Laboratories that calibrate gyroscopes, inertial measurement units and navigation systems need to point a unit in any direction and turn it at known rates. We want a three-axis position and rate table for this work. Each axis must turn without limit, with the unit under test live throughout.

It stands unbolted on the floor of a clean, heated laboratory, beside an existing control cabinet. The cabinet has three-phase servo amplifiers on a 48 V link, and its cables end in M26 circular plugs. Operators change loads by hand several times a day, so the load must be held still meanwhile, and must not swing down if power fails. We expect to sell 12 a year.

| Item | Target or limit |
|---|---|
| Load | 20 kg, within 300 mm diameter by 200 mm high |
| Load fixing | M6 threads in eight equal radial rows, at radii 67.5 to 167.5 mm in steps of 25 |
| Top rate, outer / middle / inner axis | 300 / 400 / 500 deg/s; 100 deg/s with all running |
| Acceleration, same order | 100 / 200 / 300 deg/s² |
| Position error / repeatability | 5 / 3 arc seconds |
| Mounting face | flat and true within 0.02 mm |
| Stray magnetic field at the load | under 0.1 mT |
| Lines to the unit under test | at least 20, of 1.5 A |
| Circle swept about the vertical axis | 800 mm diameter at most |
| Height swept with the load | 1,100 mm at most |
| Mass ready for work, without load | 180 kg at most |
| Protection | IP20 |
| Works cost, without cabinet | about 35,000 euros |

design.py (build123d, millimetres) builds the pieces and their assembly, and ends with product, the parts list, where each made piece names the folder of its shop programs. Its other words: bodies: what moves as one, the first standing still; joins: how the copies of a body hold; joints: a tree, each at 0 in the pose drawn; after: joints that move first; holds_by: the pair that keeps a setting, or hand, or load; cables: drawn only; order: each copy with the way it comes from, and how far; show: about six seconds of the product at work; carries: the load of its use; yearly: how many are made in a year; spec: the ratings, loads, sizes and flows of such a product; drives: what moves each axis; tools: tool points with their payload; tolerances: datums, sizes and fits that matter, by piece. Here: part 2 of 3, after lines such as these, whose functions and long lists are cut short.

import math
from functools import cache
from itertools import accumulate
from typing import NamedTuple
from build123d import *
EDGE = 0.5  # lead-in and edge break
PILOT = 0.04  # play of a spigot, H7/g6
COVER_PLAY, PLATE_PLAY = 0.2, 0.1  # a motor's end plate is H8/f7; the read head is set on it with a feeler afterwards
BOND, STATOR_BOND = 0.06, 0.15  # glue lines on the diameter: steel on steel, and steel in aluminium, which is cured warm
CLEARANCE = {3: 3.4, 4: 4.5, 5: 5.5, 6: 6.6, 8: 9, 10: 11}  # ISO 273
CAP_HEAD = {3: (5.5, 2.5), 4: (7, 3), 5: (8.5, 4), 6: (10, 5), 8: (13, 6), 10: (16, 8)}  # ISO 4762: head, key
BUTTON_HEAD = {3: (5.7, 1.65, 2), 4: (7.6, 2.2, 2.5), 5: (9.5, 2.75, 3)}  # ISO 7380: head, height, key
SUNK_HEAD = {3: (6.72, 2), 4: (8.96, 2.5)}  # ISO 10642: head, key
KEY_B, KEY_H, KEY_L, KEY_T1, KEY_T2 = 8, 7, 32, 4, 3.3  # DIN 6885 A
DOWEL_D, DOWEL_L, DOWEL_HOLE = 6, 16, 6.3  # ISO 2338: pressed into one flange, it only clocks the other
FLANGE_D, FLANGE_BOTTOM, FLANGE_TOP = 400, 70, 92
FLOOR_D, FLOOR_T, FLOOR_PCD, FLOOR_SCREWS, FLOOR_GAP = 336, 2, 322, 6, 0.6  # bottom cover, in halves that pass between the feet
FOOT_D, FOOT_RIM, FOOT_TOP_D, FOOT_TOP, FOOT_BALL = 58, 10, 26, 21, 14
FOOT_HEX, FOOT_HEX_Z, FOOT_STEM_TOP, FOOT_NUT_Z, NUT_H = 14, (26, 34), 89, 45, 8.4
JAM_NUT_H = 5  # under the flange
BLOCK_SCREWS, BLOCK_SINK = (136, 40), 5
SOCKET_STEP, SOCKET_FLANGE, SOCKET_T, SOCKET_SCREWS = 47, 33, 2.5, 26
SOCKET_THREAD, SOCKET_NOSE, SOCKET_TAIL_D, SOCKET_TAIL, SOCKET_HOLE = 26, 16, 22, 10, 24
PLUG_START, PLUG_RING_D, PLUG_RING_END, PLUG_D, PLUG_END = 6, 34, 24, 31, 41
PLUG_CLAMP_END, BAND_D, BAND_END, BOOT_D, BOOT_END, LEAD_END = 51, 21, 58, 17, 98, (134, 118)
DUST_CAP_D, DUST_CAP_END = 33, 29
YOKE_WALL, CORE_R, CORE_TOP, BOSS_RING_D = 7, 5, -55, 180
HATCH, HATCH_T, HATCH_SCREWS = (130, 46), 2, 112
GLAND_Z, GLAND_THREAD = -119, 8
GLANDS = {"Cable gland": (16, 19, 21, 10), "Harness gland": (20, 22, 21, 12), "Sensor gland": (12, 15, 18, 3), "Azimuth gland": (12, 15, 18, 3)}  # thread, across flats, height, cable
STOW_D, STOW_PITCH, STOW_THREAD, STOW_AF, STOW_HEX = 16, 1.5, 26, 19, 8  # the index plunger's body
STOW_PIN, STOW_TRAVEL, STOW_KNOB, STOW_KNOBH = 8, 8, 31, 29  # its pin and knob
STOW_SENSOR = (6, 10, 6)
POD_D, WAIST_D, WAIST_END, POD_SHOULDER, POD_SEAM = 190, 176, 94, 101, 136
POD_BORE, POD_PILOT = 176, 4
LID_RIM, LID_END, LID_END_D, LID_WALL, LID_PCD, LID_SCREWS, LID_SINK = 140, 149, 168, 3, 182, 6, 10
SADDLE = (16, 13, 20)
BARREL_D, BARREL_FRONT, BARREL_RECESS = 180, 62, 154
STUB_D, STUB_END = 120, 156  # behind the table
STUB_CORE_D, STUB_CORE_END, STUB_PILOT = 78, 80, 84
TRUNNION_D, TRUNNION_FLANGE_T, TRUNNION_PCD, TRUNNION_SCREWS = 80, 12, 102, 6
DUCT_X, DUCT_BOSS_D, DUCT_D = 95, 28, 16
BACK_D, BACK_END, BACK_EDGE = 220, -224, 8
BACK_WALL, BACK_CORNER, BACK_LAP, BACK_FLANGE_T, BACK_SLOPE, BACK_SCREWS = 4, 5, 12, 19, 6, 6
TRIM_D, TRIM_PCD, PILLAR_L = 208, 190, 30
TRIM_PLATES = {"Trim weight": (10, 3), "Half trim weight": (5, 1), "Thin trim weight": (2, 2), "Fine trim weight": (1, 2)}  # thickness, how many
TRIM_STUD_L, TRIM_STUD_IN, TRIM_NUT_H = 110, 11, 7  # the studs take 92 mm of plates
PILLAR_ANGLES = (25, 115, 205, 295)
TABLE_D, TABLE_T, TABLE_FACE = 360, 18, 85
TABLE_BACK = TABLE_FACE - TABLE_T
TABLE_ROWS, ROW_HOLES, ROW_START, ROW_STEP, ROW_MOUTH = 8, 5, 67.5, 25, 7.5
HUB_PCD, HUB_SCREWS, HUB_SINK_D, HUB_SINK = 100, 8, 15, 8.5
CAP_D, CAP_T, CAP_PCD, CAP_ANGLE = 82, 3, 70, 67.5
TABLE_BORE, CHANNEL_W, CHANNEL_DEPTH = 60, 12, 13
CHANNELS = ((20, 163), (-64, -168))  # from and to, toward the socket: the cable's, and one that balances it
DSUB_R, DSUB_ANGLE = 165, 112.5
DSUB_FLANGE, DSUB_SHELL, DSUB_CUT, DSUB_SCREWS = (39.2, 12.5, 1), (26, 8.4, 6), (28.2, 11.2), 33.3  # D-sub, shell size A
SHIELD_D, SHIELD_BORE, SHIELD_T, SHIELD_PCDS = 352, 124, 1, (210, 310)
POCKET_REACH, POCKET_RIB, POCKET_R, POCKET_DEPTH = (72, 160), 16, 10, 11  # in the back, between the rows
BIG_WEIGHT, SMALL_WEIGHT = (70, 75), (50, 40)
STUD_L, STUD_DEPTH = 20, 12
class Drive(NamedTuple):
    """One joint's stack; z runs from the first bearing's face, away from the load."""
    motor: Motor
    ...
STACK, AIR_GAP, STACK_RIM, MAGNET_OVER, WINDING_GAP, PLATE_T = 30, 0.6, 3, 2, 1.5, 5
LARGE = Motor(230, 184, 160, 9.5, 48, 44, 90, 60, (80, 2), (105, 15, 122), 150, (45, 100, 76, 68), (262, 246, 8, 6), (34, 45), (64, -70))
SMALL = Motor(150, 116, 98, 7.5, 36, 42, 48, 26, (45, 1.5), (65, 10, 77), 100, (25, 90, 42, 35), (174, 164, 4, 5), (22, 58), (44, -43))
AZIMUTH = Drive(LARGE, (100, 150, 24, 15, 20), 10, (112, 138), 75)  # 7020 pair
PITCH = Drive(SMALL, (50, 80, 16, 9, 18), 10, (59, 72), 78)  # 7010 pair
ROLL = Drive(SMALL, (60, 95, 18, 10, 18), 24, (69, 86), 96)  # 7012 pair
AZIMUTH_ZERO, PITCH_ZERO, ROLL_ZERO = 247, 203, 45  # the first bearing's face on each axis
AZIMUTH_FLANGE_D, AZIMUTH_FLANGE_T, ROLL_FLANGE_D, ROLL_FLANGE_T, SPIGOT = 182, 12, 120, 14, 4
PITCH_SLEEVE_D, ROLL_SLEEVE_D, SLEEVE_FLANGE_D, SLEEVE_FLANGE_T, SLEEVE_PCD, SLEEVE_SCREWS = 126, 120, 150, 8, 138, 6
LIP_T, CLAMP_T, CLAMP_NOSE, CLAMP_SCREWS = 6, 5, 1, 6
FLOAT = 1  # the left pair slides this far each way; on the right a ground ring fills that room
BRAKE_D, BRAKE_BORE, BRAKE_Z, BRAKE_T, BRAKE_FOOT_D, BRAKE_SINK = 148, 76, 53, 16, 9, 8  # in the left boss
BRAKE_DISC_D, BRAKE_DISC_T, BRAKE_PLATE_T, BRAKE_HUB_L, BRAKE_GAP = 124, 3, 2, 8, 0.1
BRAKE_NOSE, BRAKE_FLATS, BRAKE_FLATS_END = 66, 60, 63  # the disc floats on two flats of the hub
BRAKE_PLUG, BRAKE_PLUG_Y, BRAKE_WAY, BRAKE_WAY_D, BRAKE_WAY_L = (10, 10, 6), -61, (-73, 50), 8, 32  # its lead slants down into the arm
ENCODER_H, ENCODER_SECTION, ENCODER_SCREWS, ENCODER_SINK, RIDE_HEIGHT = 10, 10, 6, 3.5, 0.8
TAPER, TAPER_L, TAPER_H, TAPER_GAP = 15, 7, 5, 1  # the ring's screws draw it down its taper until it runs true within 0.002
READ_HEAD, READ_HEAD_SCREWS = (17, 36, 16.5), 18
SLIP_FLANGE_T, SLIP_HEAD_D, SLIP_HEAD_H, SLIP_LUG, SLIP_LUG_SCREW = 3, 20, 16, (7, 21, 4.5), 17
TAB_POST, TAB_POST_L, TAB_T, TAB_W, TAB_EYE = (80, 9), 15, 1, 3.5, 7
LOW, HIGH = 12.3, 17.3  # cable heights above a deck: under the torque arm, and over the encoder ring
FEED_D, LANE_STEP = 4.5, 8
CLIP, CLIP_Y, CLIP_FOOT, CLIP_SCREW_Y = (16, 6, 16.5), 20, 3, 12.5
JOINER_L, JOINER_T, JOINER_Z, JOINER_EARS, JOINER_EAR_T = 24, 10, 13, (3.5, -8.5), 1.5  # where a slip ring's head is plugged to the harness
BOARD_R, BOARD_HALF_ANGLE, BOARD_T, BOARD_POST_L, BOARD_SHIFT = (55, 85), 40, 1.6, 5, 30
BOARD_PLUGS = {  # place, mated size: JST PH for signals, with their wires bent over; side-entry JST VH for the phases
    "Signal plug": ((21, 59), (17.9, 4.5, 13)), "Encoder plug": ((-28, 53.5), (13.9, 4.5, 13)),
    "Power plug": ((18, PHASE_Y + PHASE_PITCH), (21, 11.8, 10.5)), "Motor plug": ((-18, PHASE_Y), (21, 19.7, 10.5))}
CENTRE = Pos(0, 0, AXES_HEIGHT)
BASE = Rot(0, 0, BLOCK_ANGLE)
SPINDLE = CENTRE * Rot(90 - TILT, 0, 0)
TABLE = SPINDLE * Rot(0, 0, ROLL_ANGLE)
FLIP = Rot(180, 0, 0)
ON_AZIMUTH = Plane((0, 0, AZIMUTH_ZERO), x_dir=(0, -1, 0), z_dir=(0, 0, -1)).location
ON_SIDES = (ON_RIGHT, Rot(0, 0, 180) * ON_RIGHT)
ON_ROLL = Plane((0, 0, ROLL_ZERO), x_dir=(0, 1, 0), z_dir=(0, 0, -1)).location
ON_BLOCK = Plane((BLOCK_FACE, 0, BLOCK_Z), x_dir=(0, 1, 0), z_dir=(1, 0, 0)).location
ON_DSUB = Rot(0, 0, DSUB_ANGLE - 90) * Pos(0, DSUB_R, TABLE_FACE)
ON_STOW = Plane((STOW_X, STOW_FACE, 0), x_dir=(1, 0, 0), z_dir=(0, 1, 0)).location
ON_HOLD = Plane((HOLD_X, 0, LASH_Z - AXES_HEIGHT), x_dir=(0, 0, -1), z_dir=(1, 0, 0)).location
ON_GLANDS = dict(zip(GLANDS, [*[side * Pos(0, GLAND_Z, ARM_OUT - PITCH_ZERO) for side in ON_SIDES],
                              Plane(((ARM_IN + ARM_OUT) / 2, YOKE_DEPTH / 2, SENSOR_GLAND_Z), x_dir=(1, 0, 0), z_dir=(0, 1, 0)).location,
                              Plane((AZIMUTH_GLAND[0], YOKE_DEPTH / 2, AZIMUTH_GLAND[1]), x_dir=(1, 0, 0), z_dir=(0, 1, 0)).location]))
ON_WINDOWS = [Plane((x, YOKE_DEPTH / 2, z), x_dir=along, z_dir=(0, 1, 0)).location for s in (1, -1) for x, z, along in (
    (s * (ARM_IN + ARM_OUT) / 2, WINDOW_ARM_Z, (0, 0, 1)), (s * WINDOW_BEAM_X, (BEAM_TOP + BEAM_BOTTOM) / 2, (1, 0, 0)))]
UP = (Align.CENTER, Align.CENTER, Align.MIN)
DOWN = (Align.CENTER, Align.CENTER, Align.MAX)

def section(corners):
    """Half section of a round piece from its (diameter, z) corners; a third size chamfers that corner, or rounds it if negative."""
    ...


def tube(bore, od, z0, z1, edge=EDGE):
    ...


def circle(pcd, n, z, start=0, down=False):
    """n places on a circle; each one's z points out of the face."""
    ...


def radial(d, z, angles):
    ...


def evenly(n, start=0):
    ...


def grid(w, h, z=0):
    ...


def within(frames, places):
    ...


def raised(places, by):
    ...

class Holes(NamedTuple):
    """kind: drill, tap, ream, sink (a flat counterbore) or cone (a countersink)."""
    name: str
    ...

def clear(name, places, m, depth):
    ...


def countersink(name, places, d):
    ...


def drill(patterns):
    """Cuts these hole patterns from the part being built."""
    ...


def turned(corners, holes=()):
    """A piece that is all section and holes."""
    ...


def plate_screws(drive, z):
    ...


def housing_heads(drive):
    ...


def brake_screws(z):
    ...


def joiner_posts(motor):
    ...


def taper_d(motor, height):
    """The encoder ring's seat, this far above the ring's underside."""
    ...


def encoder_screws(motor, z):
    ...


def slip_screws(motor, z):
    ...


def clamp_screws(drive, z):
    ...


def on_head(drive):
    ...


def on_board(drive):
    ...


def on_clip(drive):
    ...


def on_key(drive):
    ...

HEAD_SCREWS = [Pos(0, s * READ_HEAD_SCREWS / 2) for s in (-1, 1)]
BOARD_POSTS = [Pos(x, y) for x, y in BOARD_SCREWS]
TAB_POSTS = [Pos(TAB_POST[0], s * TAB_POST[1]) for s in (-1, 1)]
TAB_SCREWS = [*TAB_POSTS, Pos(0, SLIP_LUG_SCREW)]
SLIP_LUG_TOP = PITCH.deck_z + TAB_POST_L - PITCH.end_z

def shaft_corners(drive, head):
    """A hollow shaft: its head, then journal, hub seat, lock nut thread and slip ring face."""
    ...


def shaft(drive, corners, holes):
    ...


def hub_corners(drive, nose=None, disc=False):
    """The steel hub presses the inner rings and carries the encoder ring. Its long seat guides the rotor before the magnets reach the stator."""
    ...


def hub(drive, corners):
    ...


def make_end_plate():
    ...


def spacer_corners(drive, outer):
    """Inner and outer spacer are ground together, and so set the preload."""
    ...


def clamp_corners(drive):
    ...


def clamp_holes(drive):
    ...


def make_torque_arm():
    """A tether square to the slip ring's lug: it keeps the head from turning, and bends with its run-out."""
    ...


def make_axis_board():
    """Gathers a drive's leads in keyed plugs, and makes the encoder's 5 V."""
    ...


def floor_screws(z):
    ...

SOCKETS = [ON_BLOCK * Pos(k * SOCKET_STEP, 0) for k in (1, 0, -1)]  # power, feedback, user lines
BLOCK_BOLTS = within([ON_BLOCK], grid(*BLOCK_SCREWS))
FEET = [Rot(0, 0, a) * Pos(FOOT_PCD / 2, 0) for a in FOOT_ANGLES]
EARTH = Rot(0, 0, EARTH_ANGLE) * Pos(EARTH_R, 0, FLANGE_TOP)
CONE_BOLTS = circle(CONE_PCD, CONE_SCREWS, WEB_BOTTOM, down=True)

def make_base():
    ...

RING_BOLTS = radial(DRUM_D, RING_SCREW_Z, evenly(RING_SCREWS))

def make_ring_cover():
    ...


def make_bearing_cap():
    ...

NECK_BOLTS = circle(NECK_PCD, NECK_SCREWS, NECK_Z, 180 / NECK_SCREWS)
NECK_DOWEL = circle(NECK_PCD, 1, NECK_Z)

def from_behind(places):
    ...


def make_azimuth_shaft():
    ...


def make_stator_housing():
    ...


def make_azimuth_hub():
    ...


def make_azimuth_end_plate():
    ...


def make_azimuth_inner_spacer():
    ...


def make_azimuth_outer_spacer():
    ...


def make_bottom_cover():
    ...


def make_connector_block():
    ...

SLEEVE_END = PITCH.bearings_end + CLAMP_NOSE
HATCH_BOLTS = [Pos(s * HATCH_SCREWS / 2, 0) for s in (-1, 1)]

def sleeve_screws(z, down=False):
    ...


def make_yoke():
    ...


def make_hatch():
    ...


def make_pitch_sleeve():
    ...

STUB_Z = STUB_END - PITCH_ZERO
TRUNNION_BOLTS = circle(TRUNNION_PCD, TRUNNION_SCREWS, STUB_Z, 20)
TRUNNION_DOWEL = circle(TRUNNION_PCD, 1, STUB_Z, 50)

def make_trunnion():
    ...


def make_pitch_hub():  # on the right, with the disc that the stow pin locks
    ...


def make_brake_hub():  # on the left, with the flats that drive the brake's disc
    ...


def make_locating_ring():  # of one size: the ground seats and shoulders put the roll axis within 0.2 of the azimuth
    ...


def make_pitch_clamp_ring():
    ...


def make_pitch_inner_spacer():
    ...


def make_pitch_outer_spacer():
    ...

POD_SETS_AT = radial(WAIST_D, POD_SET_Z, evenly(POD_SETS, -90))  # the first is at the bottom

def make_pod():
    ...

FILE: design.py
LID_CORNERS = [(0, LID_END - LID_WALL), (LID_END_D - 2 * LID_WALL, LID_END - LID_WALL), (LID_END_D + 2, LID_RIM), (LID_END_D + 2, POD_SEAM - 3, EDGE),
               (POD_BORE - COVER_PLAY, POD_SEAM - 3, EDGE), (POD_BORE - COVER_PLAY, POD_SEAM), (POD_D, POD_SEAM, EDGE), (POD_D, LID_RIM), (LID_END_D, LID_END), (0, LID_END)]
LID_BOLTS = circle(LID_PCD, LID_SCREWS, LID_END, 30)
LID_HOLES = [Holes("cover screws", "sink", LID_BOLTS, 6, LID_SINK), clear("cover screws", raised(LID_BOLTS, -LID_SINK), 3, LID_END - LID_SINK - POD_SEAM)]


def make_pod_cover():
    return turned(LID_CORNERS, LID_HOLES)


# ---------------------------------------------------------------- spindle and roll
ROLL_SEAT = SLEEVE_FLANGE_T - LIP_T  # the sleeve's flange on the housing
ROLL_SLEEVE_END = ROLL.bearings_end + CLAMP_NOSE
BARREL_BACK = ROLL_ZERO - ROLL.plate_z
BACK_BORE = BACK_D - 2 * BACK_WALL
BARREL_CORNERS = [
    (SMALL.od + STATOR_BOND, BARREL_BACK, 1), (BACK_BORE - COVER_PLAY, BARREL_BACK, 1), (BACK_BORE - COVER_PLAY, BARREL_BACK + BACK_LAP), (BACK_D, BARREL_BACK + BACK_LAP, EDGE),
    (BACK_D, BARREL_BACK + BACK_FLANGE_T), (BARREL_D, BARREL_BACK + BACK_FLANGE_T + BACK_SLOPE, -CORE_R), (BARREL_D, BARREL_FRONT), (BARREL_RECESS, BARREL_FRONT, EDGE),
    (BARREL_RECESS, ROLL_ZERO - ROLL_SEAT), (ROLL_SLEEVE_D, ROLL_ZERO - ROLL_SEAT, 1), (ROLL_SLEEVE_D, ROLL_ZERO - ROLL.bearings_end + 5, EDGE),
    (SMALL.od - 2 * STACK_RIM, ROLL_ZERO - ROLL.bearings_end + 5), (SMALL.od - 2 * STACK_RIM, ROLL_ZERO - ROLL.stack_z, EDGE), (SMALL.od + STATOR_BOND, ROLL_ZERO - ROLL.stack_z)]
PILLARS = [Rot(0, 0, a) * Pos(TRIM_PCD / 2, 0) for a in PILLAR_ANGLES]
BACK_SCREW_Z = BARREL_BACK + BACK_LAP / 2
BARREL_FRONT_HOLES = [Holes("roll sleeve", "tap", within([ON_ROLL], sleeve_screws(ROLL_SEAT, down=True)), 5, 13)]
BARREL_BACK_HOLES = [
    Holes("cable duct", "drill", [Pos(-DUCT_X, 0, BARREL_BACK) * FLIP], DUCT_D, -BARREL_BACK - STUB_CORE_D / 2 + 3, True),
    Holes("end plate", "tap", within([ON_ROLL], plate_screws(ROLL, ROLL.plate_z)), 5, 13),
    Holes("pillars", "tap", within([ON_ROLL], raised(PILLARS, ROLL.plate_z)), 6, 13)]
BARREL_SIDE_HOLES = [Holes("rear cover", "tap", radial(BACK_BORE, BACK_SCREW_Z, evenly(BACK_SCREWS, 30)), 4, 9)]


def stub_holes(side):
    return [Holes("trunnion", "tap", within([side], TRUNNION_BOLTS), 6, 15), Holes("dowel", "ream", within([side], TRUNNION_DOWEL), DOWEL_D, 10)]


def make_spindle_housing():
    with BuildPart() as housing:
        revolve(section(BARREL_CORNERS), Axis.Z)
        with Locations(*ON_SIDES):  # stubs for the trunnions
            with Locations((0, 0, STUB_Z)):
                Cylinder(STUB_D / 2, STUB_END, align=DOWN)
        with Locations((-DUCT_X, 0, 0)):  # cable duct
            Cylinder(DUCT_BOSS_D / 2, -BARREL_BACK - BACK_FLANGE_T, align=DOWN)
        inside = [c[:2] for c in BARREL_CORNERS[7:]]
        revolve(section([(0, BARREL_FRONT), *inside[:2], BARREL_CORNERS[9], BARREL_CORNERS[10], inside[4], BARREL_CORNERS[12], inside[6],
                         (SMALL.od + STATOR_BOND, BARREL_BACK), (0, BARREL_BACK)]), Axis.Z, mode=Mode.SUBTRACT)
        with Locations(*ON_SIDES):  # cored room and pilot of each stub
            add(turned([(0, STUB_CORE_END - PITCH_ZERO), (STUB_CORE_D, STUB_CORE_END - PITCH_ZERO, -CORE_R), (STUB_CORE_D, STUB_Z - SPIGOT - 1),
                        (STUB_PILOT, STUB_Z - SPIGOT - 1), (STUB_PILOT, STUB_Z - 1), (STUB_PILOT + 2, STUB_Z), (0, STUB_Z)]), mode=Mode.SUBTRACT)
        drill([*BARREL_FRONT_HOLES, *BARREL_BACK_HOLES, *BARREL_SIDE_HOLES, *stub_holes(ON_SIDES[0]), *stub_holes(ON_SIDES[1])])
    return housing.part


ROLL_SLEEVE_CORNERS = [
    (ROLL.abut[1], -LIP_T, EDGE), (SLEEVE_FLANGE_D, -LIP_T, EDGE), (SLEEVE_FLANGE_D, ROLL_SEAT, EDGE), (ROLL_SLEEVE_D - PILOT, ROLL_SEAT),
    (ROLL_SLEEVE_D - PILOT, ROLL_SLEEVE_END, 1), (ROLL.bearing[1], ROLL_SLEEVE_END, EDGE), (ROLL.bearing[1], 0), (ROLL.abut[1], 0, EDGE)]
ROLL_SLEEVE_FRONT_HOLES = [clear("sleeve screws", sleeve_screws(-LIP_T, down=True), 5, SLEEVE_FLANGE_T)]
ROLL_SLEEVE_BACK_HOLES = [Holes("clamp ring", "tap", clamp_screws(ROLL, ROLL_SLEEVE_END), 4, 9)]


def make_roll_sleeve():
    return turned(ROLL_SLEEVE_CORNERS, ROLL_SLEEVE_FRONT_HOLES + ROLL_SLEEVE_BACK_HOLES)


TABLE_Z = ROLL_ZERO - TABLE_BACK
TABLE_BOLTS = circle(HUB_PCD, HUB_SCREWS, TABLE_FACE)
TABLE_DOWEL = circle(HUB_PCD, 1, TABLE_BACK, DSUB_ANGLE + 180)
ROLL_ROOM = 44
ROLL_SHAFT_CORNERS = shaft_corners(ROLL, [
    (SMALL.shaft_bore, 40, 2), (ROLL_ROOM, 40), (ROLL_ROOM, TABLE_Z - 3, 2), (TABLE_BORE - PILOT, TABLE_Z - 3, EDGE), (TABLE_BORE - PILOT, TABLE_Z),
    (ROLL_FLANGE_D, TABLE_Z, EDGE), (ROLL_FLANGE_D, TABLE_Z + ROLL_FLANGE_T, EDGE), (ROLL.abut[0], TABLE_Z + ROLL_FLANGE_T, -1.5)])
ROLL_SHAFT_HOLES = [Holes("table", "tap", within([ON_ROLL.inverse()], raised(TABLE_BOLTS, -TABLE_T)), 8, ROLL_FLANGE_T, True),
                    Holes("dowel", "drill", within([ON_ROLL.inverse()], TABLE_DOWEL), DOWEL_HOLE, ROLL_FLANGE_T, True)]


def make_roll_shaft():
    return shaft(ROLL, ROLL_SHAFT_CORNERS, ROLL_SHAFT_HOLES)


def make_roll_hub():
    return hub(ROLL, hub_corners(ROLL))


def make_roll_clamp_ring():
    return turned(clamp_corners(ROLL), clamp_holes(ROLL))


def make_roll_inner_spacer():
    return turned(spacer_corners(ROLL, outer=False))


def make_roll_outer_spacer():
    return turned(spacer_corners(ROLL, outer=True))


def trim_holes(name):
    return [clear("studs", raised(PILLARS, TRIM_PLATES[name][0]), 6, TRIM_PLATES[name][0])]


def make_trim_weight(name):
    with BuildPart() as weight:
        Cylinder(TRIM_D / 2, TRIM_PLATES[name][0], align=UP)
        drill(trim_holes(name))
    return weight.part


BACK_CORNERS = [(0, BACK_END), (BACK_D, BACK_END, BACK_EDGE), (BACK_D, BARREL_BACK + BACK_LAP, EDGE), (BACK_BORE, BARREL_BACK + BACK_LAP, EDGE),
                (BACK_BORE, BACK_END + BACK_WALL + BACK_CORNER), (BACK_BORE - 2 * BACK_CORNER, BACK_END + BACK_WALL), (0, BACK_END + BACK_WALL)]
BACK_BOLTS = radial(BACK_D, BACK_SCREW_Z, evenly(BACK_SCREWS, 30))
BACK_HOLES = [clear("cover screws", BACK_BOLTS, 4, BACK_WALL + 1)]


def make_rear_cover():
    return turned(BACK_CORNERS, BACK_HOLES)


# ---------------------------------------------------------------- table
def on_row(row, hole):
    return Rot(0, 0, 360 * row / TABLE_ROWS) * Pos(ROW_START + hole * ROW_STEP, 0, TABLE_FACE)


TABLE_CORNERS = [(TABLE_BORE, TABLE_BACK, EDGE), (TABLE_D, TABLE_BACK, 1), (TABLE_D, TABLE_FACE, 1), (CAP_D + 2 * COVER_PLAY, TABLE_FACE, 0.3),
                 (CAP_D + 2 * COVER_PLAY, TABLE_FACE - CAP_T), (TABLE_BORE, TABLE_FACE - CAP_T, EDGE)]
DSUB_BOLTS = [Pos(s * DSUB_SCREWS / 2, 0) for s in (-1, 1)]
SHIELD_BOLTS = [place for pcd in SHIELD_PCDS for place in circle(pcd, 4, 0)]
PAYLOAD_BOLTS = [on_row(row, hole) for row in range(TABLE_ROWS) for hole in range(ROW_HOLES)]
TABLE_FACE_HOLES = [
    Holes("payload", "tap", PAYLOAD_BOLTS, 6, STUD_DEPTH),
    clear("hub screws", TABLE_BOLTS, 8, TABLE_T), Holes("hub screws", "sink", TABLE_BOLTS, HUB_SINK_D, HUB_SINK),
    Holes("centre cap", "tap", circle(CAP_PCD, 4, TABLE_FACE - CAP_T, CAP_ANGLE), 3, 7), Holes("socket", "tap", within([ON_DSUB], DSUB_BOLTS), 3, 7),
    countersink("payload", PAYLOAD_BOLTS, ROW_MOUTH)]
TABLE_BACK_HOLES = [Holes("shield", "tap", from_behind(raised(SHIELD_BOLTS, TABLE_BACK)), 3, 7), Holes("dowel", "ream", from_behind(TABLE_DOWEL), DOWEL_D, 10)]
DSUB_CUT_R = 3.2
POCKET_ANGLES = [a for a in evenly(TABLE_ROWS, 180 / TABLE_ROWS) if (a - DSUB_ANGLE) % 180]  # none under the socket, or opposite it


def pocket_outline(inset=0):
    slant = math.radians(180 / TABLE_ROWS)
    apex = (POCKET_RIB / 2 + inset) / math.sin(slant)
    near, far = ((x, (x - apex) * math.tan(slant)) for x in (max(POCKET_REACH[0] + inset, apex + 1), POCKET_REACH[1] - inset))
    with BuildSketch() as pocket:
        Polygon((near[0], -near[1]), (far[0], -far[1]), far, near, align=None)
        if inset < POCKET_R:
            fillet(pocket.vertices(), POCKET_R - inset)
    return pocket.sketch


def make_table():
    with BuildPart() as table:
        revolve(section(TABLE_CORNERS), Axis.Z)
        with BuildSketch(ON_DSUB):
            RectangleRounded(*DSUB_CUT, DSUB_CUT_R)
        extrude(amount=-TABLE_T, mode=Mode.SUBTRACT)
        with BuildSketch(Plane.XY.offset(TABLE_BACK)):  # channels in the back
            for start, end in CHANNELS:
                with Locations(Rot(0, 0, DSUB_ANGLE) * Pos((start + end) / 2, 0)):
                    SlotCenterToCenter(abs(end - start), CHANNEL_W)
        extrude(amount=CHANNEL_DEPTH, mode=Mode.SUBTRACT)
        with BuildSketch(Plane.XY.offset(TABLE_BACK)):
            with Locations(*[Rot(0, 0, a) for a in POCKET_ANGLES]):
                add(pocket_outline())
        extrude(amount=POCKET_DEPTH, mode=Mode.SUBTRACT)
        drill(TABLE_FACE_HOLES + TABLE_BACK_HOLES)
    return table.part


CAP_CORNERS = [(0, 0), (CAP_D, 0, EDGE), (CAP_D, CAP_T, 0.3), (0, CAP_T)]
CAP_BOLTS = circle(CAP_PCD, 4, CAP_T, CAP_ANGLE)
CAP_HOLES = [clear("cap screws", CAP_BOLTS, 3, CAP_T), countersink("cap screws", CAP_BOLTS, SUNK_HEAD[3][0])]


def make_centre_cap():
    return turned(CAP_CORNERS, CAP_HOLES)


def make_shield():  # it keeps the motor's field from the payload and closes the cable channel
    with BuildPart() as shield:
        with BuildSketch():
            Circle(SHIELD_D / 2)
            Circle(SHIELD_BORE / 2, mode=Mode.SUBTRACT)
            with Locations(*SHIELD_BOLTS):
                Circle(CLEARANCE[3] / 2, mode=Mode.SUBTRACT)
        extrude(amount=SHIELD_T)
    return shield.part


def weight_corners(d, h):
    return [(0, 0), (d, 0, EDGE), (d, h, EDGE), (0, h)]


def weight_holes(h):
    mouths = [Pos(0, 0, h), FLIP]
    return [Holes("stud", "tap", mouths, 6, STUD_DEPTH), countersink("mouth", mouths, 8)]


def make_large_weight():
    return turned(weight_corners(*BIG_WEIGHT), weight_holes(BIG_WEIGHT[1]))


def make_small_weight():
    return turned(weight_corners(*SMALL_WEIGHT), weight_holes(SMALL_WEIGHT[1]))


# ---------------------------------------------------------------- bought parts
def screw(m, length, head, key, socket):
    """Shank along -z from the bearing face; head: its section's corners."""
    top = head[-1][1]
    with BuildPart() as piece:
        revolve(section([(0, -length), (m, -length, 0.1 * m), *head, (0, top)]), Axis.Z)
        with BuildSketch(Plane.XY.offset(top)):
            RegularPolygon(key / 2, 6, major_radius=False)
        extrude(amount=-socket, mode=Mode.SUBTRACT)
    return piece.part


@cache
def make_cap_screw(m, length):
    head, key = CAP_HEAD[m]
    return screw(m, length, [(m, 0), (head, 0), (head, m, 0.1 * m)], key, 0.55 * m)


@cache
def make_button_screw(m, length):
    head, high, key = BUTTON_HEAD[m]
    return screw(m, length, [(m, 0), (head, 0), (head, 0.2 * high), (0.8 * head, 0.7 * high), (0.5 * head, high)], key, 0.6 * high)


def make_sunk_screw(m, length):
    head, key = SUNK_HEAD[m]
    return screw(m, length, [(m, (m - head) / 2), (head, 0)], key, 0.45 * m)


def make_set_screw(m, length):
    return screw(m, length, [(m, 0)], m / 2, 0.6 * m)


def make_rod(d, length):
    return turned([(0, -length), (d, -length, 0.1 * d), (d, 0, 0.1 * d), (0, 0)])


def make_dowel():
    return turned([(0, 0), (DOWEL_D, 0, 0.6), (DOWEL_D, DOWEL_L, 0.6), (0, DOWEL_L)])


def hexagon(flats, z0, z1):
    with BuildPart() as piece:
        revolve(section([(0, z0), (1.16 * flats, z0, 0.07 * flats), (1.16 * flats, z1, 0.07 * flats), (0, z1)]), Axis.Z)
        with BuildSketch(Plane.XY.offset(z0)):
            RegularPolygon(flats / 2, 6, major_radius=False)
        extrude(amount=z1 - z0, mode=Mode.INTERSECT)
    return piece.part


def make_nut(m, height):
    with BuildPart() as nut:
        add(hexagon(CAP_HEAD[m][0], 0, height))
        Hole(m / 2)
    return nut.part


def make_earth_bolt():
    with BuildPart() as bolt:
        add(hexagon(10, 0, 4))
        add(make_rod(6, 12))
        Cylinder(3, 1, align=DOWN)
    return bolt.part


def make_earth_washer():
    with BuildPart() as washer:
        Cylinder(6, 1.6, align=UP)
        Hole(3.2)
    return washer.part


POST_SIZES = {3: (5.5, 4), 6: (10, 10)}  # across flats, stud


def post_depth(m, length):
    return min(2 * m, length - 1)


@cache
def make_post(m, length):
    flats, stud = POST_SIZES[m]
    with BuildPart() as post:
        add(hexagon(flats, 0, length))
        revolve(section([(0, -stud), (m, -stud, 0.1 * m), (m, 0), (0, 0)]), Axis.Z)
        with Locations((0, 0, length)):
            Cylinder(m / 2, post_depth(m, length), align=DOWN, mode=Mode.SUBTRACT)
    return post.part


def make_key():
    with BuildPart() as key:
        with BuildSketch():
            SlotOverall(KEY_L, KEY_B)
        extrude(amount=KEY_H)
        chamfer(key.edges().filter_by(Plane.XY), 0.3)
    return key.part


FOOT_BALL_Z = FOOT_TOP - FOOT_BALL / 4


def make_foot_stem():
    with BuildPart() as stem:
        revolve(section([(0, FOOT_BALL_Z), (10, FOOT_BALL_Z), (10, FOOT_STEM_TOP, 1), (0, FOOT_STEM_TOP)]), Axis.Z)
        add(hexagon(FOOT_HEX, *FOOT_HEX_Z))
        with Locations((0, 0, FOOT_BALL_Z)):
            Sphere(FOOT_BALL / 2)
    return stem.part


def make_foot_pad():
    with BuildPart() as pad:
        revolve(section([(0, 0), (FOOT_D, 0, 1), (FOOT_D, FOOT_RIM), (FOOT_TOP_D, FOOT_TOP), (0, FOOT_TOP)]), Axis.Z)
        with Locations((0, 0, FOOT_BALL_Z)):
            Sphere(FOOT_BALL / 2 + 0.05, mode=Mode.SUBTRACT)
    return pad.part


def make_bearing_ring(drive, outer):
    """Angular contact: the outer ring has its high shoulder at +z only."""
    bore, od, width, ball, _ = drive.bearing
    race = (bore + od) / 2
    corners = [(race + 0.9 * ball, 0), (od, 0, 1), (od, width, 1), (race + 0.55 * ball, width), (race + 0.55 * ball, width / 2), (race + 0.9 * ball, width / 2)] if outer else [
        (bore, 0, 1), (race - 0.55 * ball, 0), (race - 0.55 * ball, width), (bore, width, 1)]
    with BuildPart() as ring:
        revolve(section(corners), Axis.Z)
        with Locations((0, 0, width / 2)):
            Torus(race / 2, ball / 2 + 0.03, mode=Mode.SUBTRACT)
    return ring.part


def make_bearing_balls(drive):
    bore, od, width, ball, count = drive.bearing
    race = (bore + od) / 2
    with BuildPart() as balls:
        with Locations((0, 0, width / 2)):
            Cylinder(race / 2 + 0.15 * ball, 0.6 * ball)  # cage
            Hole(race / 2 - 0.15 * ball)
            with PolarLocations(race / 2, count):
                Sphere(ball / 2)
    return balls.part


def make_stator(motor):
    with BuildPart() as stack:
        revolve(section([(motor.gap_d, 0), (motor.od, 0, EDGE), (motor.od, STACK, EDGE), (motor.gap_d, STACK)]), Axis.Z)
        with PolarLocations(motor.gap_d / 2, motor.slots):  # slot mouths
            Box(3, 1.5, STACK, align=UP, mode=Mode.SUBTRACT)
    return stack.part


def make_windings(motor):
    inner, outer = motor.gap_d + 4, motor.od - 2 * STACK_RIM - 2
    with BuildPart() as windings:
        for face, tip in ((0, -motor.ends), (STACK, STACK + motor.ends)):
            revolve(section([(inner, face), (outer, face), (outer, tip, 2), (inner, tip, 2)]), Axis.Z)
        with Locations((0, 0, -motor.ends), (0, 0, STACK + motor.ends)):  # between the coils
            with PolarLocations((inner + outer) / 4, motor.slots):
                Box(outer - inner, 1.5, 1.4 * motor.ends, mode=Mode.SUBTRACT)
    return windings.part


def make_rotor(motor):
    od = motor.gap_d - 2 * AIR_GAP
    with BuildPart() as rotor:
        revolve(section(tube(motor.bore, od, -MAGNET_OVER, STACK + MAGNET_OVER)), Axis.Z)
        with Locations((0, 0, STACK / 2)):  # between the magnets
            with PolarLocations(od / 2, motor.poles):
                Box(7, 0.8, 2 * STACK, mode=Mode.SUBTRACT)
    return rotor.part


def make_lock_nut(motor):
    (thread, _), (od, width, _) = motor.thread, motor.nut
    with BuildPart() as nut:
        revolve(section([(thread, 0), (od, 0, 1), (od, width, 1), (thread, width)]), Axis.Z)
        with PolarLocations(od / 2, 4):  # spanner slots, DIN 981
            Box(6, 0.1 * od, width, align=UP, mode=Mode.SUBTRACT)
    return nut.part


def make_encoder_ring(motor):
    bolts = encoder_screws(motor, ENCODER_H)
    bore = motor.ring - 2 * ENCODER_SECTION
    corners = [(taper_d(motor, 0), 0), (motor.ring, 0, EDGE), (motor.ring, ENCODER_H, EDGE), (bore, ENCODER_H, EDGE), (bore, TAPER_L)]
    return turned(corners, [clear("screws", bolts, 3, ENCODER_H), Holes("screws", "sink", bolts, 6, ENCODER_SINK)])


def make_read_head():
    with BuildPart() as head:
        Box(*READ_HEAD, align=UP)
        chamfer(head.edges().filter_by(Axis.Z), 1.5)
        drill([clear("screws", raised(HEAD_SCREWS, READ_HEAD[2]), 3, READ_HEAD[2])])
    return head.part


def make_slip_ring_body(motor):
    """The brush barrel lies in the shaft's bore, and turns with it."""
    d, length, flange, _ = motor.slip
    return turned([(0, -length), (d, -length, 1), (d, 0), (flange, 0), (flange, SLIP_FLANGE_T), (12, SLIP_FLANGE_T), (12, -6), (18, -6), (18, 15 - length), (0, 15 - length)],
                  [clear("screws", slip_screws(motor, SLIP_FLANGE_T), 3, SLIP_FLANGE_T)])


def make_slip_ring_head(motor):
    """The ring stack, and the head that the torque arm holds."""
    end, low, top = 15.1 - motor.slip[1], SLIP_FLANGE_T + 0.5, SLIP_FLANGE_T + SLIP_HEAD_H
    with BuildPart() as head:
        revolve(section([(0, end), (17.9, end), (17.9, -6.1), (11.9, -6.1), (11.9, low), (SLIP_HEAD_D, low), (SLIP_HEAD_D, top, 1), (0, top)]), Axis.Z)
        with Locations((0, 0, SLIP_LUG_TOP)):
            Box(*SLIP_LUG, align=(Align.CENTER, Align.MIN, Align.MAX))
        drill([Holes("torque arm", "tap", [Pos(0, SLIP_LUG_SCREW, SLIP_LUG_TOP)], 3, SLIP_LUG[2], True)])
    return head.part


def make_slip_ring_plug(motor):
    (d, length), end = motor.plug, -motor.slip[1]
    return turned([(0, end - length), (d, end - length, 2), (d, end, 1), (0, end)])


def make_brake_body():
    slot = [BRAKE_Z + BRAKE_PLATE_T, BRAKE_Z + BRAKE_PLATE_T + BRAKE_DISC_T + 2 * BRAKE_GAP]
    top, bolts = BRAKE_Z + BRAKE_T, brake_screws(BRAKE_Z + BRAKE_T)
    with BuildPart() as brake:
        revolve(section([(BRAKE_BORE, BRAKE_Z), (BRAKE_D, BRAKE_Z, EDGE), (BRAKE_D, top, EDGE), (BRAKE_BORE, top, EDGE),
                         (BRAKE_BORE, slot[1]), (BRAKE_DISC_D + 2, slot[1]), (BRAKE_DISC_D + 2, slot[0]), (BRAKE_BORE, slot[0])]), Axis.Z)
        with Locations(*brake_screws(SLEEVE_END)):
            Cylinder(BRAKE_FOOT_D / 2, BRAKE_Z - SLEEVE_END, align=UP)
        with Locations((0, BRAKE_PLUG_Y, BRAKE_Z)):  # its socket, with the lead's keyed plug
            Box(*BRAKE_PLUG, align=DOWN)
        drill([clear("screws", bolts, 4, top - SLEEVE_END), Holes("screws", "sink", bolts, 7.5, BRAKE_SINK)])
    return brake.part


def make_brake_disc():
    with BuildPart() as disc:
        with Locations((0, 0, BRAKE_Z)):
            Cylinder(BRAKE_BORE / 2 - 1, BRAKE_HUB_L, align=UP)
        with Locations((0, 0, BRAKE_Z + BRAKE_PLATE_T + BRAKE_GAP)):
            Cylinder(BRAKE_DISC_D / 2, BRAKE_DISC_T, align=UP)
        with BuildSketch(Plane.XY.offset(BRAKE_Z)):
            Circle((BRAKE_NOSE + BRAKE_GAP) / 2)
            Rectangle(BRAKE_BORE, BRAKE_FLATS + BRAKE_GAP, mode=Mode.INTERSECT)
        extrude(amount=BRAKE_HUB_L, mode=Mode.SUBTRACT)
    return disc.part


def make_socket():
    with BuildPart() as socket:
        with BuildSketch():
            RectangleRounded(SOCKET_FLANGE, SOCKET_FLANGE, 3.5)
            with Locations(*grid(SOCKET_SCREWS, SOCKET_SCREWS)):
                Circle(CLEARANCE[3] / 2, mode=Mode.SUBTRACT)
        extrude(amount=SOCKET_T)
        revolve(section([(0, -SOCKET_TAIL), (SOCKET_TAIL_D, -SOCKET_TAIL, 1), (SOCKET_TAIL_D, 1), (SOCKET_THREAD, 1), (SOCKET_THREAD, SOCKET_NOSE, 1), (0, SOCKET_NOSE)]), Axis.Z)
    return socket.part


def make_plug():
    grooves = [corner for z in (PLUG_START + 6, PLUG_START + 11) for corner in ((PLUG_RING_D, z), (PLUG_RING_D - 3, z + 1.5), (PLUG_RING_D, z + 3))]
    with BuildPart() as plug:
        revolve(section([(0, SOCKET_NOSE), (SOCKET_THREAD, SOCKET_NOSE), (SOCKET_THREAD, PLUG_START), (PLUG_RING_D, PLUG_START, 1), *grooves, (PLUG_RING_D, PLUG_RING_END, 1),
                         (PLUG_D - 3, PLUG_RING_END), (PLUG_D - 3, PLUG_RING_END + 2), (PLUG_D, PLUG_RING_END + 2), (PLUG_D, PLUG_END, 1),
                         (BAND_D, PLUG_END), (BAND_D, PLUG_CLAMP_END), (0, PLUG_CLAMP_END)]), Axis.Z)
        with Locations((0, 0, (PLUG_END + PLUG_CLAMP_END) / 2)):  # cable clamp with its two screws
            Box(PLUG_D - 1, 8, PLUG_CLAMP_END - PLUG_END)
            with GridLocations(BAND_D + 3.5, 0, 2, 1):
                Cylinder(2.5, 13, rotation=(90, 0, 0))
    return plug.part


def make_plug_bush():
    return turned([(0, PLUG_CLAMP_END), (BAND_D, PLUG_CLAMP_END, EDGE), (BAND_D, BAND_END, 1), (0, BAND_END)])


def make_plug_boot():
    return turned([(0, BAND_END), (BOOT_D + 2, BAND_END), (BOOT_D + 2, BAND_END + 4), (BOOT_D, BAND_END + 9), (BOOT_D, BOOT_END - 10), (BOOT_D - 1, BOOT_END - 8), (BOOT_D - 1, BOOT_END), (0, BOOT_END)])


def make_dust_cap():
    with BuildPart() as cap:
        revolve(section([(0, SOCKET_NOSE), (SOCKET_THREAD, SOCKET_NOSE), (SOCKET_THREAD, PLUG_START), (DUST_CAP_D, PLUG_START), (DUST_CAP_D, DUST_CAP_END - 4, -3), (0, DUST_CAP_END - 4)]), Axis.Z)
        with Locations((0, 0, DUST_CAP_END - 4)):
            Cylinder(3, 7, align=UP)
    return cap.part


def make_table_socket():
    with BuildPart() as socket:
        with BuildSketch():
            RectangleRounded(*DSUB_FLANGE[:2], 1.5)
            with Locations(*DSUB_BOLTS):
                Circle(1.6, mode=Mode.SUBTRACT)
        extrude(amount=DSUB_FLANGE[2])
        with BuildSketch(Plane.XY.offset(DSUB_FLANGE[2])) as shell:
            Trapezoid(*DSUB_SHELL[:2], 80)
            fillet(shell.vertices(), 2.5)
        extrude(amount=DSUB_SHELL[2])
        with BuildSketch(Plane.XY.offset(DSUB_FLANGE[2] + DSUB_SHELL[2])):
            RectangleRounded(DSUB_SHELL[0] - 4.5, DSUB_SHELL[1] - 2.4, 2)
        extrude(amount=-1, mode=Mode.SUBTRACT)
        with BuildSketch():
            RectangleRounded(DSUB_CUT[0] - 0.6, DSUB_CUT[1] - 0.6, DSUB_CUT_R)
        extrude(amount=-TABLE_T + 4)
    return socket.part


def make_board_plug(name):
    with BuildPart() as plug:
        Box(*BOARD_PLUGS[name][1], align=UP)
        chamfer(plug.edges().filter_by(Axis.Z).group_by(Axis.Y)[0], 1)  # its key
    return plug.part


def make_cable_clip():
    width, depth, _ = CLIP
    with BuildPart() as clip:
        with Locations((0, CLIP_Y - CLIP_SCREW_Y)):
            Box(*CLIP, align=UP)
        Box(width / 2, 2 * (CLIP_Y - CLIP_SCREW_Y) - depth + 1, CLIP_FOOT, align=UP)
        with Locations(*[(s * LANE_STEP / 2, CLIP_Y - CLIP_SCREW_Y, LOW) for s in (-1, 1)]):
            Cylinder(FEED_D / 2, depth, rotation=(90, 0, 0), mode=Mode.SUBTRACT)
        drill([clear("screw", [Pos(0, 0, CLIP_FOOT)], 3, CLIP_FOOT)])
    return clip.part


def make_harness_connector(motor):
    (width, y), posts = motor.joiner, joiner_posts(motor)
    with BuildPart() as connector:
        with Locations((0, y, JOINER_Z)):
            Box(width, JOINER_L, JOINER_T, align=UP)
        chamfer(connector.edges().filter_by(Axis.Y), 1)
        with BuildSketch(Plane.XY.offset(TAB_POST_L)):
            with Locations((0, y + JOINER_EARS[1])):
                SlotCenterToCenter(width + 2 * JOINER_EARS[0], 6.5)
            with Locations(*posts):
                Circle(CLEARANCE[3] / 2, mode=Mode.SUBTRACT)
        extrude(amount=JOINER_EAR_T)
    return connector.part


def make_gland(name):
    d, flats, height, lead = GLANDS[name]
    with BuildPart() as gland:
        revolve(section([(0, -GLAND_THREAD), (d, -GLAND_THREAD, 1), (d, 8), (flats - 0.4, 8), (flats - 0.4, height, -3), (0, height)]), Axis.Z)
        add(hexagon(flats, 0, 5))
        add(hexagon(flats, 7, height - 6))
        Hole(lead / 2 + 0.2)
    return gland.part

def make_saddle():
    with BuildPart() as saddle:
        Box(SADDLE[1], SADDLE[0], SADDLE[2], align=UP)
        drill([clear("screw", [Pos(0, 0, SADDLE[2])], 5, SADDLE[2]), Holes("screw", "sink", [Pos(0, 0, SADDLE[2])], 9.5, SADDLE[2] - 4)])
    return saddle.part


def make_stow_body():
    with BuildPart() as body:
        Cylinder(STOW_D / 2, STOW_THREAD, align=(Align.CENTER, Align.CENTER, Align.MAX))
        chamfer(body.edges().group_by(Axis.Z)[0], 0.6 * STOW_PITCH)
        with BuildSketch():
            RegularPolygon(STOW_AF / 2, 6, major_radius=False)
        extrude(amount=STOW_HEX)
        with Locations((0, STOW_AF / 2, STOW_HEX / 2)):  # the clip-on sensor that tells the controller where the pin is
            Box(*STOW_SENSOR, align=(Align.CENTER, Align.MIN, Align.CENTER))
        Cylinder(STOW_PIN / 2 + 0.03, 4 * STOW_THREAD, mode=Mode.SUBTRACT)
    return body.part


def make_stow_plunger():
    low, r = STOW_HEX + 0.3, STOW_KNOB / 2  # the knob's underside
    with BuildPart() as plunger:
        with Locations((0, 0, -STOW_THREAD - STOW_TRAVEL)):
            Cylinder(STOW_PIN / 2, STOW_THREAD + STOW_TRAVEL + low + 1, align=(Align.CENTER, Align.CENTER, Align.MIN))
        chamfer(plunger.edges().group_by(Axis.Z)[0], 0.08 * STOW_PIN)
        with BuildSketch(Plane.XZ):
            with BuildLine():
                neck = Spline((0.62 * r, low), (0.94 * r, low + 0.55 * STOW_KNOBH), tangents=((-0.1, 1), (1, 0.9)))
                rim = ThreePointArc(neck @ 1, (r, low + 0.65 * STOW_KNOBH), (0.93 * r, low + 0.76 * STOW_KNOBH))
                crown = Spline(rim @ 1, (0, low + STOW_KNOBH), tangents=((-0.6, 0.5), (-1, 0)))
                Polyline(crown @ 1, (0, low), neck @ 0)
            make_face()
        revolve(axis=Axis.Z)
    return plunger.part


# ---------------------------------------------------------------- where the drives stand
class Station(NamedTuple):
    """A drive in the product: the frames and bodies of its fixed and its turning side."""
    drive: Drive
    fixed: Location
    turning: Location
    on: str
    moves: str


OUTER = Station(AZIMUTH, BASE * ON_AZIMUTH, ON_AZIMUTH, "base", "yoke")
RIGHT, LEFT = (Station(PITCH, CENTRE * side, SPINDLE * side, "yoke", "spindle") for side in ON_SIDES)
INNER = Station(ROLL, SPINDLE * ON_ROLL, TABLE * ON_ROLL, "spindle", "table")
STATIONS, PODS, SMALL_ONES = (OUTER, RIGHT, LEFT, INNER), (RIGHT, LEFT), (RIGHT, LEFT, INNER)
WITH_ENCODER, WITH_SLIP_RING = (OUTER, RIGHT, INNER), (OUTER, LEFT, INNER)


def fixed(stations, places):
    return [s.fixed * place for s in stations for place in places(s.drive)]


def turning(stations, places):
    return [s.turning * place for s in stations for place in places(s.drive)]


def level(name):
    return lambda drive: [Pos(0, 0, getattr(drive, name))]


def bearing_pair(drive):  # back to back
    return [Location(), Pos(0, 0, drive.bearings_end) * FLIP]


def between_bearings(drive):
    return [Pos(0, 0, drive.bearing[2])]


def on_clamp(station):
    """On the left the clamp ring is turned over, so that those bearings float."""
    seat = station.fixed * Pos(0, 0, station.drive.bearings_end + CLAMP_NOSE)
    return seat * Pos(0, 0, CLAMP_T) * FLIP if station is LEFT else seat


def on_board_top(name):
    return lambda drive: [on_board(drive) * Pos(*BOARD_PLUGS[name][0], BOARD_POST_L + BOARD_T)]


def copies(places, piece):
    return [place * piece for place in places]


def trim_weights(name):
    return copies([INNER.fixed * Pos(0, 0, z) for plate, z in zip(TRIM_STACK, TRIM_LEVELS) if plate == name], make_trim_weight(name))


BIG_WEIGHTS = [on_row(1, 2), on_row(5, 2), on_row(3, 1), on_row(7, 1)]
SMALL_WEIGHTS = raised(BIG_WEIGHTS[:2], BIG_WEIGHT[1])
SADDLE_AT = RIGHT.fixed * POD_SETS_AT[0]
SET_SCREWS = within([RIGHT.fixed], POD_SETS_AT[1:]) + within([LEFT.fixed], POD_SETS_AT)
SET_SCREW_L = 12
TRIM_Z = ROLL.plate_z + PILLAR_L
TRIM_STACK = [name for name, (_, count) in TRIM_PLATES.items() for _ in range(count)]
TRIM_LEVELS = list(accumulate((TRIM_PLATES[name][0] for name in TRIM_STACK), initial=TRIM_Z))
DOWEL_SUNK = 9  # in the blind hole

if __name__ == "__main__":
    assembly = Compound(children=[
        BASE * make_base(),  # Base-1
        *copies(within([BASE], FEET), make_foot_stem()),  # Foot stem
        *copies(within([BASE], FEET), make_foot_pad()),  # Foot pad
        *copies(within([BASE], raised(FEET, FOOT_NUT_Z)), make_nut(10, NUT_H)),  # Foot nut
        *copies(within([BASE], raised(FEET, FLANGE_BOTTOM - JAM_NUT_H)), make_nut(10, JAM_NUT_H)),  # Foot jam nut
        BASE * EARTH * make_earth_washer(),  # Earth washer-1
        BASE * EARTH * Pos(0, 0, 1.6) * make_earth_bolt(),  # Earth bolt-1
        BASE * make_ring_cover(),  # Ring cover-1
        *copies(within([BASE], RING_BOLTS), make_sunk_screw(4, 12)),  # Ring cover screw
        *copies(within([BASE], circle(0, 2, FLANGE_BOTTOM - FLOOR_T)), make_bottom_cover()),  # Bottom cover
        *copies(within([BASE], floor_screws(FLANGE_BOTTOM - FLOOR_T)), make_button_screw(4, 10)),  # Bottom cover screw
        BASE * ON_BLOCK * make_connector_block(),  # Connector block-1
        *copies(within([BASE], raised(BLOCK_BOLTS, -BLOCK_SINK)), make_cap_screw(4, 30)),  # Block screw
        BASE * SOCKETS[0] * make_socket(),  # Power socket-1
        BASE * SOCKETS[1] * make_socket(),  # Signal socket-1
        BASE * SOCKETS[2] * make_socket(),  # User socket-1
        *copies(within(within([BASE], SOCKETS), grid(SOCKET_SCREWS, SOCKET_SCREWS, SOCKET_T)), make_button_screw(3, 8)),  # Socket screw
        *copies(within([BASE], SOCKETS[:2]), make_plug()),  # Cable plug
        *copies(within([BASE], SOCKETS[:2]), make_plug_bush()),  # Cable plug bush
        *copies(within([BASE], SOCKETS[:2]), make_plug_boot()),  # Cable plug boot
        BASE * SOCKETS[2] * make_dust_cap(),  # Dust cap-1

        *copies(fixed([OUTER], bearing_pair), make_bearing_ring(AZIMUTH, outer=True)),  # Azimuth bearing outer ring
        *copies(turning([OUTER], bearing_pair), make_bearing_balls(AZIMUTH)),  # Azimuth bearing balls
        *copies(turning([OUTER], bearing_pair), make_bearing_ring(AZIMUTH, outer=False)),  # Azimuth bearing inner ring
        *copies(fixed([OUTER], between_bearings), make_azimuth_outer_spacer()),  # Azimuth outer spacer
        *copies(turning([OUTER], between_bearings), make_azimuth_inner_spacer()),  # Azimuth inner spacer
        OUTER.fixed * make_bearing_cap(),  # Bearing cap-1
        *copies(within([BASE], CONE_BOLTS), make_cap_screw(6, 65)),  # Bearing cap screw
        OUTER.turning * make_azimuth_shaft(),  # Azimuth shaft-1
        *copies(within([OUTER.turning], raised(NECK_BOLTS, AZIMUTH_FLANGE_T)), make_cap_screw(8, 25)),  # Yoke screw
        OUTER.turning * make_azimuth_hub(),  # Azimuth hub-1
        *copies(turning([OUTER], level("stack_z")), make_rotor(LARGE)),  # Azimuth rotor
        *copies(turning([OUTER], level("nut_z")), make_lock_nut(LARGE)),  # Azimuth lock nut
        OUTER.fixed * make_stator_housing(),  # Stator housing-1
        *copies(fixed([OUTER], housing_heads), make_cap_screw(6, 60)),  # Stator housing screw
        *copies(fixed([OUTER], level("stack_z")), make_stator(LARGE)),  # Azimuth stator
        *copies(fixed([OUTER], level("stack_z")), make_windings(LARGE)),  # Azimuth windings
        OUTER.fixed * make_azimuth_end_plate(),  # Azimuth end plate-1
        *copies(fixed([OUTER], lambda d: plate_screws(d, d.deck_z)), make_cap_screw(6, 16)),  # Azimuth plate screw
        *copies(turning([OUTER], level("ring_z")), make_encoder_ring(LARGE)),  # Azimuth encoder ring
        *copies(turning([OUTER], level("end_z")), make_slip_ring_body(LARGE)),  # Azimuth slip ring body
        *copies(fixed([OUTER], level("end_z")), make_slip_ring_head(LARGE)),  # Azimuth slip ring head
        *copies(turning([OUTER], level("end_z")), make_slip_ring_plug(LARGE)),  # Azimuth slip ring plug
        *copies(fixed([OUTER], level("deck_z")), make_harness_connector(LARGE)),  # Azimuth harness connector

        CENTRE * make_yoke(),  # Yoke-1
        *copies(within([CENTRE], ON_WINDOWS), make_hatch()),  # Hatch
        *copies(within(within([CENTRE], ON_WINDOWS), raised(HATCH_BOLTS, HATCH_T)), make_button_screw(4, 8)),  # Hatch screw
        CENTRE * ON_GLANDS["Cable gland"] * make_gland("Cable gland"),  # Cable gland-1
        CENTRE * ON_GLANDS["Harness gland"] * make_gland("Harness gland"),  # Harness gland-1
        CENTRE * ON_GLANDS["Sensor gland"] * make_gland("Sensor gland"),  # Sensor gland-1
        CENTRE * ON_GLANDS["Azimuth gland"] * make_gland("Azimuth gland"),  # Azimuth gland-1
        *copies(within([CENTRE], [ON_STOW, ON_HOLD]), make_stow_body()),  # Stow plunger body
        *copies(within([CENTRE], raised([ON_STOW, ON_HOLD], STOW_TRAVEL)), make_stow_plunger()),  # Stow plunger pin
        *copies([s.fixed for s in PODS], make_pitch_sleeve()),  # Pitch sleeve
        *copies(fixed(PODS, lambda d: sleeve_screws(SLEEVE_END)), make_cap_screw(5, 18)),  # Pitch sleeve screw
        RIGHT.fixed * Pos(0, 0, -FLOAT) * make_locating_ring(),  # Locating ring-1
        *copies(fixed(PODS, bearing_pair), make_bearing_ring(PITCH, outer=True)),  # Pitch bearing outer ring
        *copies(turning(PODS, bearing_pair), make_bearing_balls(PITCH)),  # Pitch bearing balls
        *copies(turning(PODS, bearing_pair), make_bearing_ring(PITCH, outer=False)),  # Pitch bearing inner ring
        *copies(fixed(PODS, between_bearings), make_pitch_outer_spacer()),  # Pitch outer spacer
        *copies(turning(PODS, between_bearings), make_pitch_inner_spacer()),  # Pitch inner spacer
        *copies([on_clamp(s) for s in PODS], make_pitch_clamp_ring()),  # Pitch clamp ring
        *copies([s.turning for s in PODS], make_trunnion()),  # Trunnion
        *copies(turning(PODS, lambda d: raised(TRUNNION_BOLTS, TRUNNION_FLANGE_T)), make_cap_screw(6, 25)),  # Trunnion screw
        RIGHT.turning * make_pitch_hub(),  # Pitch hub-1
        LEFT.turning * make_brake_hub(),  # Brake hub-1
        LEFT.fixed * make_brake_body(),  # Brake body-1
        LEFT.turning * make_brake_disc(),  # Brake disc-1
        *copies(within([LEFT.fixed], brake_screws(BRAKE_Z + BRAKE_T - BRAKE_SINK)), make_cap_screw(4, 25)),  # Brake screw
        *copies([s.fixed for s in PODS], make_pod()),  # Pod
        *copies(fixed(PODS, housing_heads), make_cap_screw(5, 45)),  # Pod screw
        *copies(fixed(PODS, lambda d: plate_screws(d, d.deck_z)), make_cap_screw(5, 16)),  # Pod plate screw
        *copies(raised(SET_SCREWS, SET_SCREW_L - (WAIST_D - SMALL.od) / 2), make_set_screw(5, SET_SCREW_L)),  # Stator set screw
        SADDLE_AT * make_saddle(),  # Cable saddle-1
        SADDLE_AT * Pos(0, 0, 4) * make_cap_screw(5, 12),  # Saddle screw-1
        *copies([s.fixed for s in PODS], make_pod_cover()),  # Pod cover
        *copies(fixed(PODS, lambda d: raised(LID_BOLTS, -LID_SINK)), make_cap_screw(3, 8)),  # Pod cover screw

        SPINDLE * make_spindle_housing(),  # Spindle housing-1
        INNER.fixed * make_roll_sleeve(),  # Roll sleeve-1
        *copies(within([INNER.fixed], sleeve_screws(-LIP_T, down=True)), make_cap_screw(5, 18)),  # Roll sleeve screw
        *copies(fixed([INNER], bearing_pair), make_bearing_ring(ROLL, outer=True)),  # Roll bearing outer ring
        *copies(turning([INNER], bearing_pair), make_bearing_balls(ROLL)),  # Roll bearing balls
        *copies(turning([INNER], bearing_pair), make_bearing_ring(ROLL, outer=False)),  # Roll bearing inner ring
        *copies(fixed([INNER], between_bearings), make_roll_outer_spacer()),  # Roll outer spacer
        *copies(turning([INNER], between_bearings), make_roll_inner_spacer()),  # Roll inner spacer
        on_clamp(INNER) * make_roll_clamp_ring(),  # Roll clamp ring-1
        INNER.turning * make_roll_shaft(),  # Roll shaft-1
        INNER.turning * make_roll_hub(),  # Roll hub-1
        *copies(fixed([INNER], lambda d: plate_screws(d, d.deck_z)), make_cap_screw(5, 16)),  # Roll plate screw
        *copies(within([INNER.fixed], raised(PILLARS, ROLL.plate_z)), make_post(6, PILLAR_L)),  # Pillar
        *trim_weights("Trim weight"),  # Trim weight
        *trim_weights("Half trim weight"),  # Half trim weight
        *trim_weights("Thin trim weight"),  # Thin trim weight
        *trim_weights("Fine trim weight"),  # Fine trim weight
        *copies(within([INNER.fixed], raised(PILLARS, TRIM_Z - TRIM_STUD_IN + TRIM_STUD_L)), make_rod(6, TRIM_STUD_L)),  # Trim stud
        *copies(within([INNER.fixed], raised(PILLARS, TRIM_LEVELS[-1])), make_nut(6, TRIM_NUT_H)),  # Trim nut
        SPINDLE * make_rear_cover(),  # Rear cover-1
        *copies(within([SPINDLE], BACK_BOLTS), make_button_screw(4, 10)),  # Rear cover screw

        *copies(fixed(SMALL_ONES, lambda d: clamp_screws(d, d.bearings_end + CLAMP_NOSE + CLAMP_T)), make_cap_screw(4, 12)),  # Clamp ring screw
        *copies(turning(SMALL_ONES, level("stack_z")), make_rotor(SMALL)),  # Rotor
        *copies(turning(SMALL_ONES, level("nut_z")), make_lock_nut(SMALL)),  # Lock nut
        *copies(fixed(SMALL_ONES, level("stack_z")), make_stator(SMALL)),  # Stator
        *copies(fixed(SMALL_ONES, level("stack_z")), make_windings(SMALL)),  # Windings
        *copies(fixed(SMALL_ONES, lambda d: [Pos(0, 0, d.stack_z - PITCH.stack_z)]), make_end_plate()),  # End plate
        *copies(turning(WITH_ENCODER[1:], level("ring_z")), make_encoder_ring(SMALL)),  # Encoder ring
        *copies(turning(WITH_SLIP_RING[1:], level("end_z")), make_slip_ring_body(SMALL)),  # Slip ring body
        *copies(fixed(WITH_SLIP_RING[1:], level("end_z")), make_slip_ring_head(SMALL)),  # Slip ring head
        *copies(turning(WITH_SLIP_RING[1:], level("end_z")), make_slip_ring_plug(SMALL)),  # Slip ring plug
        *copies(turning(STATIONS, lambda d: [on_key(d)]), make_key()),  # Key
        *copies(raised([OUTER.turning * NECK_DOWEL[0], *turning(PODS, lambda d: TRUNNION_DOWEL), TABLE * TABLE_DOWEL[0] * FLIP], -DOWEL_SUNK), make_dowel()),  # Dowel
        *copies(turning(WITH_ENCODER, lambda d: encoder_screws(d.motor, d.ring_z + ENCODER_H - ENCODER_SINK)), make_cap_screw(3, 12)),  # Encoder ring screw
        *copies(fixed(WITH_ENCODER, lambda d: [on_head(d)]), make_read_head()),  # Read head
        *copies(fixed(WITH_ENCODER, lambda d: within([on_head(d)], raised(HEAD_SCREWS, READ_HEAD[2]))), make_cap_screw(3, 20)),  # Read head screw
        *copies(turning(WITH_SLIP_RING, lambda d: slip_screws(d.motor, d.end_z + SLIP_FLANGE_T)), make_cap_screw(3, 8)),  # Slip ring screw
        *copies(fixed(WITH_SLIP_RING, lambda d: raised(TAB_POSTS, d.deck_z)), make_post(3, TAB_POST_L)),  # Torque arm post
        *copies(fixed(WITH_SLIP_RING, lambda d: [Pos(0, 0, d.deck_z + TAB_POST_L)]), make_torque_arm()),  # Torque arm
        *copies(fixed(WITH_SLIP_RING, lambda d: raised(TAB_SCREWS, d.deck_z + TAB_POST_L + TAB_T)), make_cap_screw(3, 5)),  # Torque arm screw
        *copies(fixed(STATIONS, lambda d: [on_clip(d)]), make_cable_clip()),  # Cable clip
        *copies(fixed(STATIONS, lambda d: raised([on_clip(d)], CLIP_FOOT)), make_cap_screw(3, 8)),  # Clip screw
        *copies(fixed(WITH_SLIP_RING, lambda d: raised(joiner_posts(d.motor), d.deck_z)), make_post(3, TAB_POST_L)),  # Connector post
        *copies(fixed(WITH_SLIP_RING[1:], level("deck_z")), make_harness_connector(SMALL)),  # Harness connector
        *copies(fixed(WITH_SLIP_RING, lambda d: raised(joiner_posts(d.motor), d.deck_z + TAB_POST_L + JOINER_EAR_T)), make_cap_screw(3, 5)),  # Connector screw
        *copies(fixed(STATIONS, lambda d: within([on_board(d)], BOARD_POSTS)), make_post(3, BOARD_POST_L)),  # Board post
        *copies(fixed(STATIONS, lambda d: raised([on_board(d)], BOARD_POST_L)), make_axis_board()),  # Axis board
        *copies(fixed(STATIONS, lambda d: within([on_board(d)], raised(BOARD_POSTS, BOARD_POST_L + BOARD_T))), make_cap_screw(3, 5)),  # Board screw
        *copies(fixed(STATIONS, on_board_top("Signal plug")), make_board_plug("Signal plug")),  # Signal plug
        *copies(fixed(STATIONS, on_board_top("Encoder plug")), make_board_plug("Encoder plug")),  # Encoder plug
        *copies(fixed(STATIONS, on_board_top("Power plug")), make_board_plug("Power plug")),  # Power plug
        *copies(fixed(STATIONS, on_board_top("Motor plug")), make_board_plug("Motor plug")),  # Motor plug

        TABLE * make_table(),  # Table-1
        *copies(within([TABLE], raised(TABLE_BOLTS, -HUB_SINK)), make_cap_screw(8, 20)),  # Table screw
        TABLE * Pos(0, 0, TABLE_FACE - CAP_T) * make_centre_cap(),  # Centre cap-1
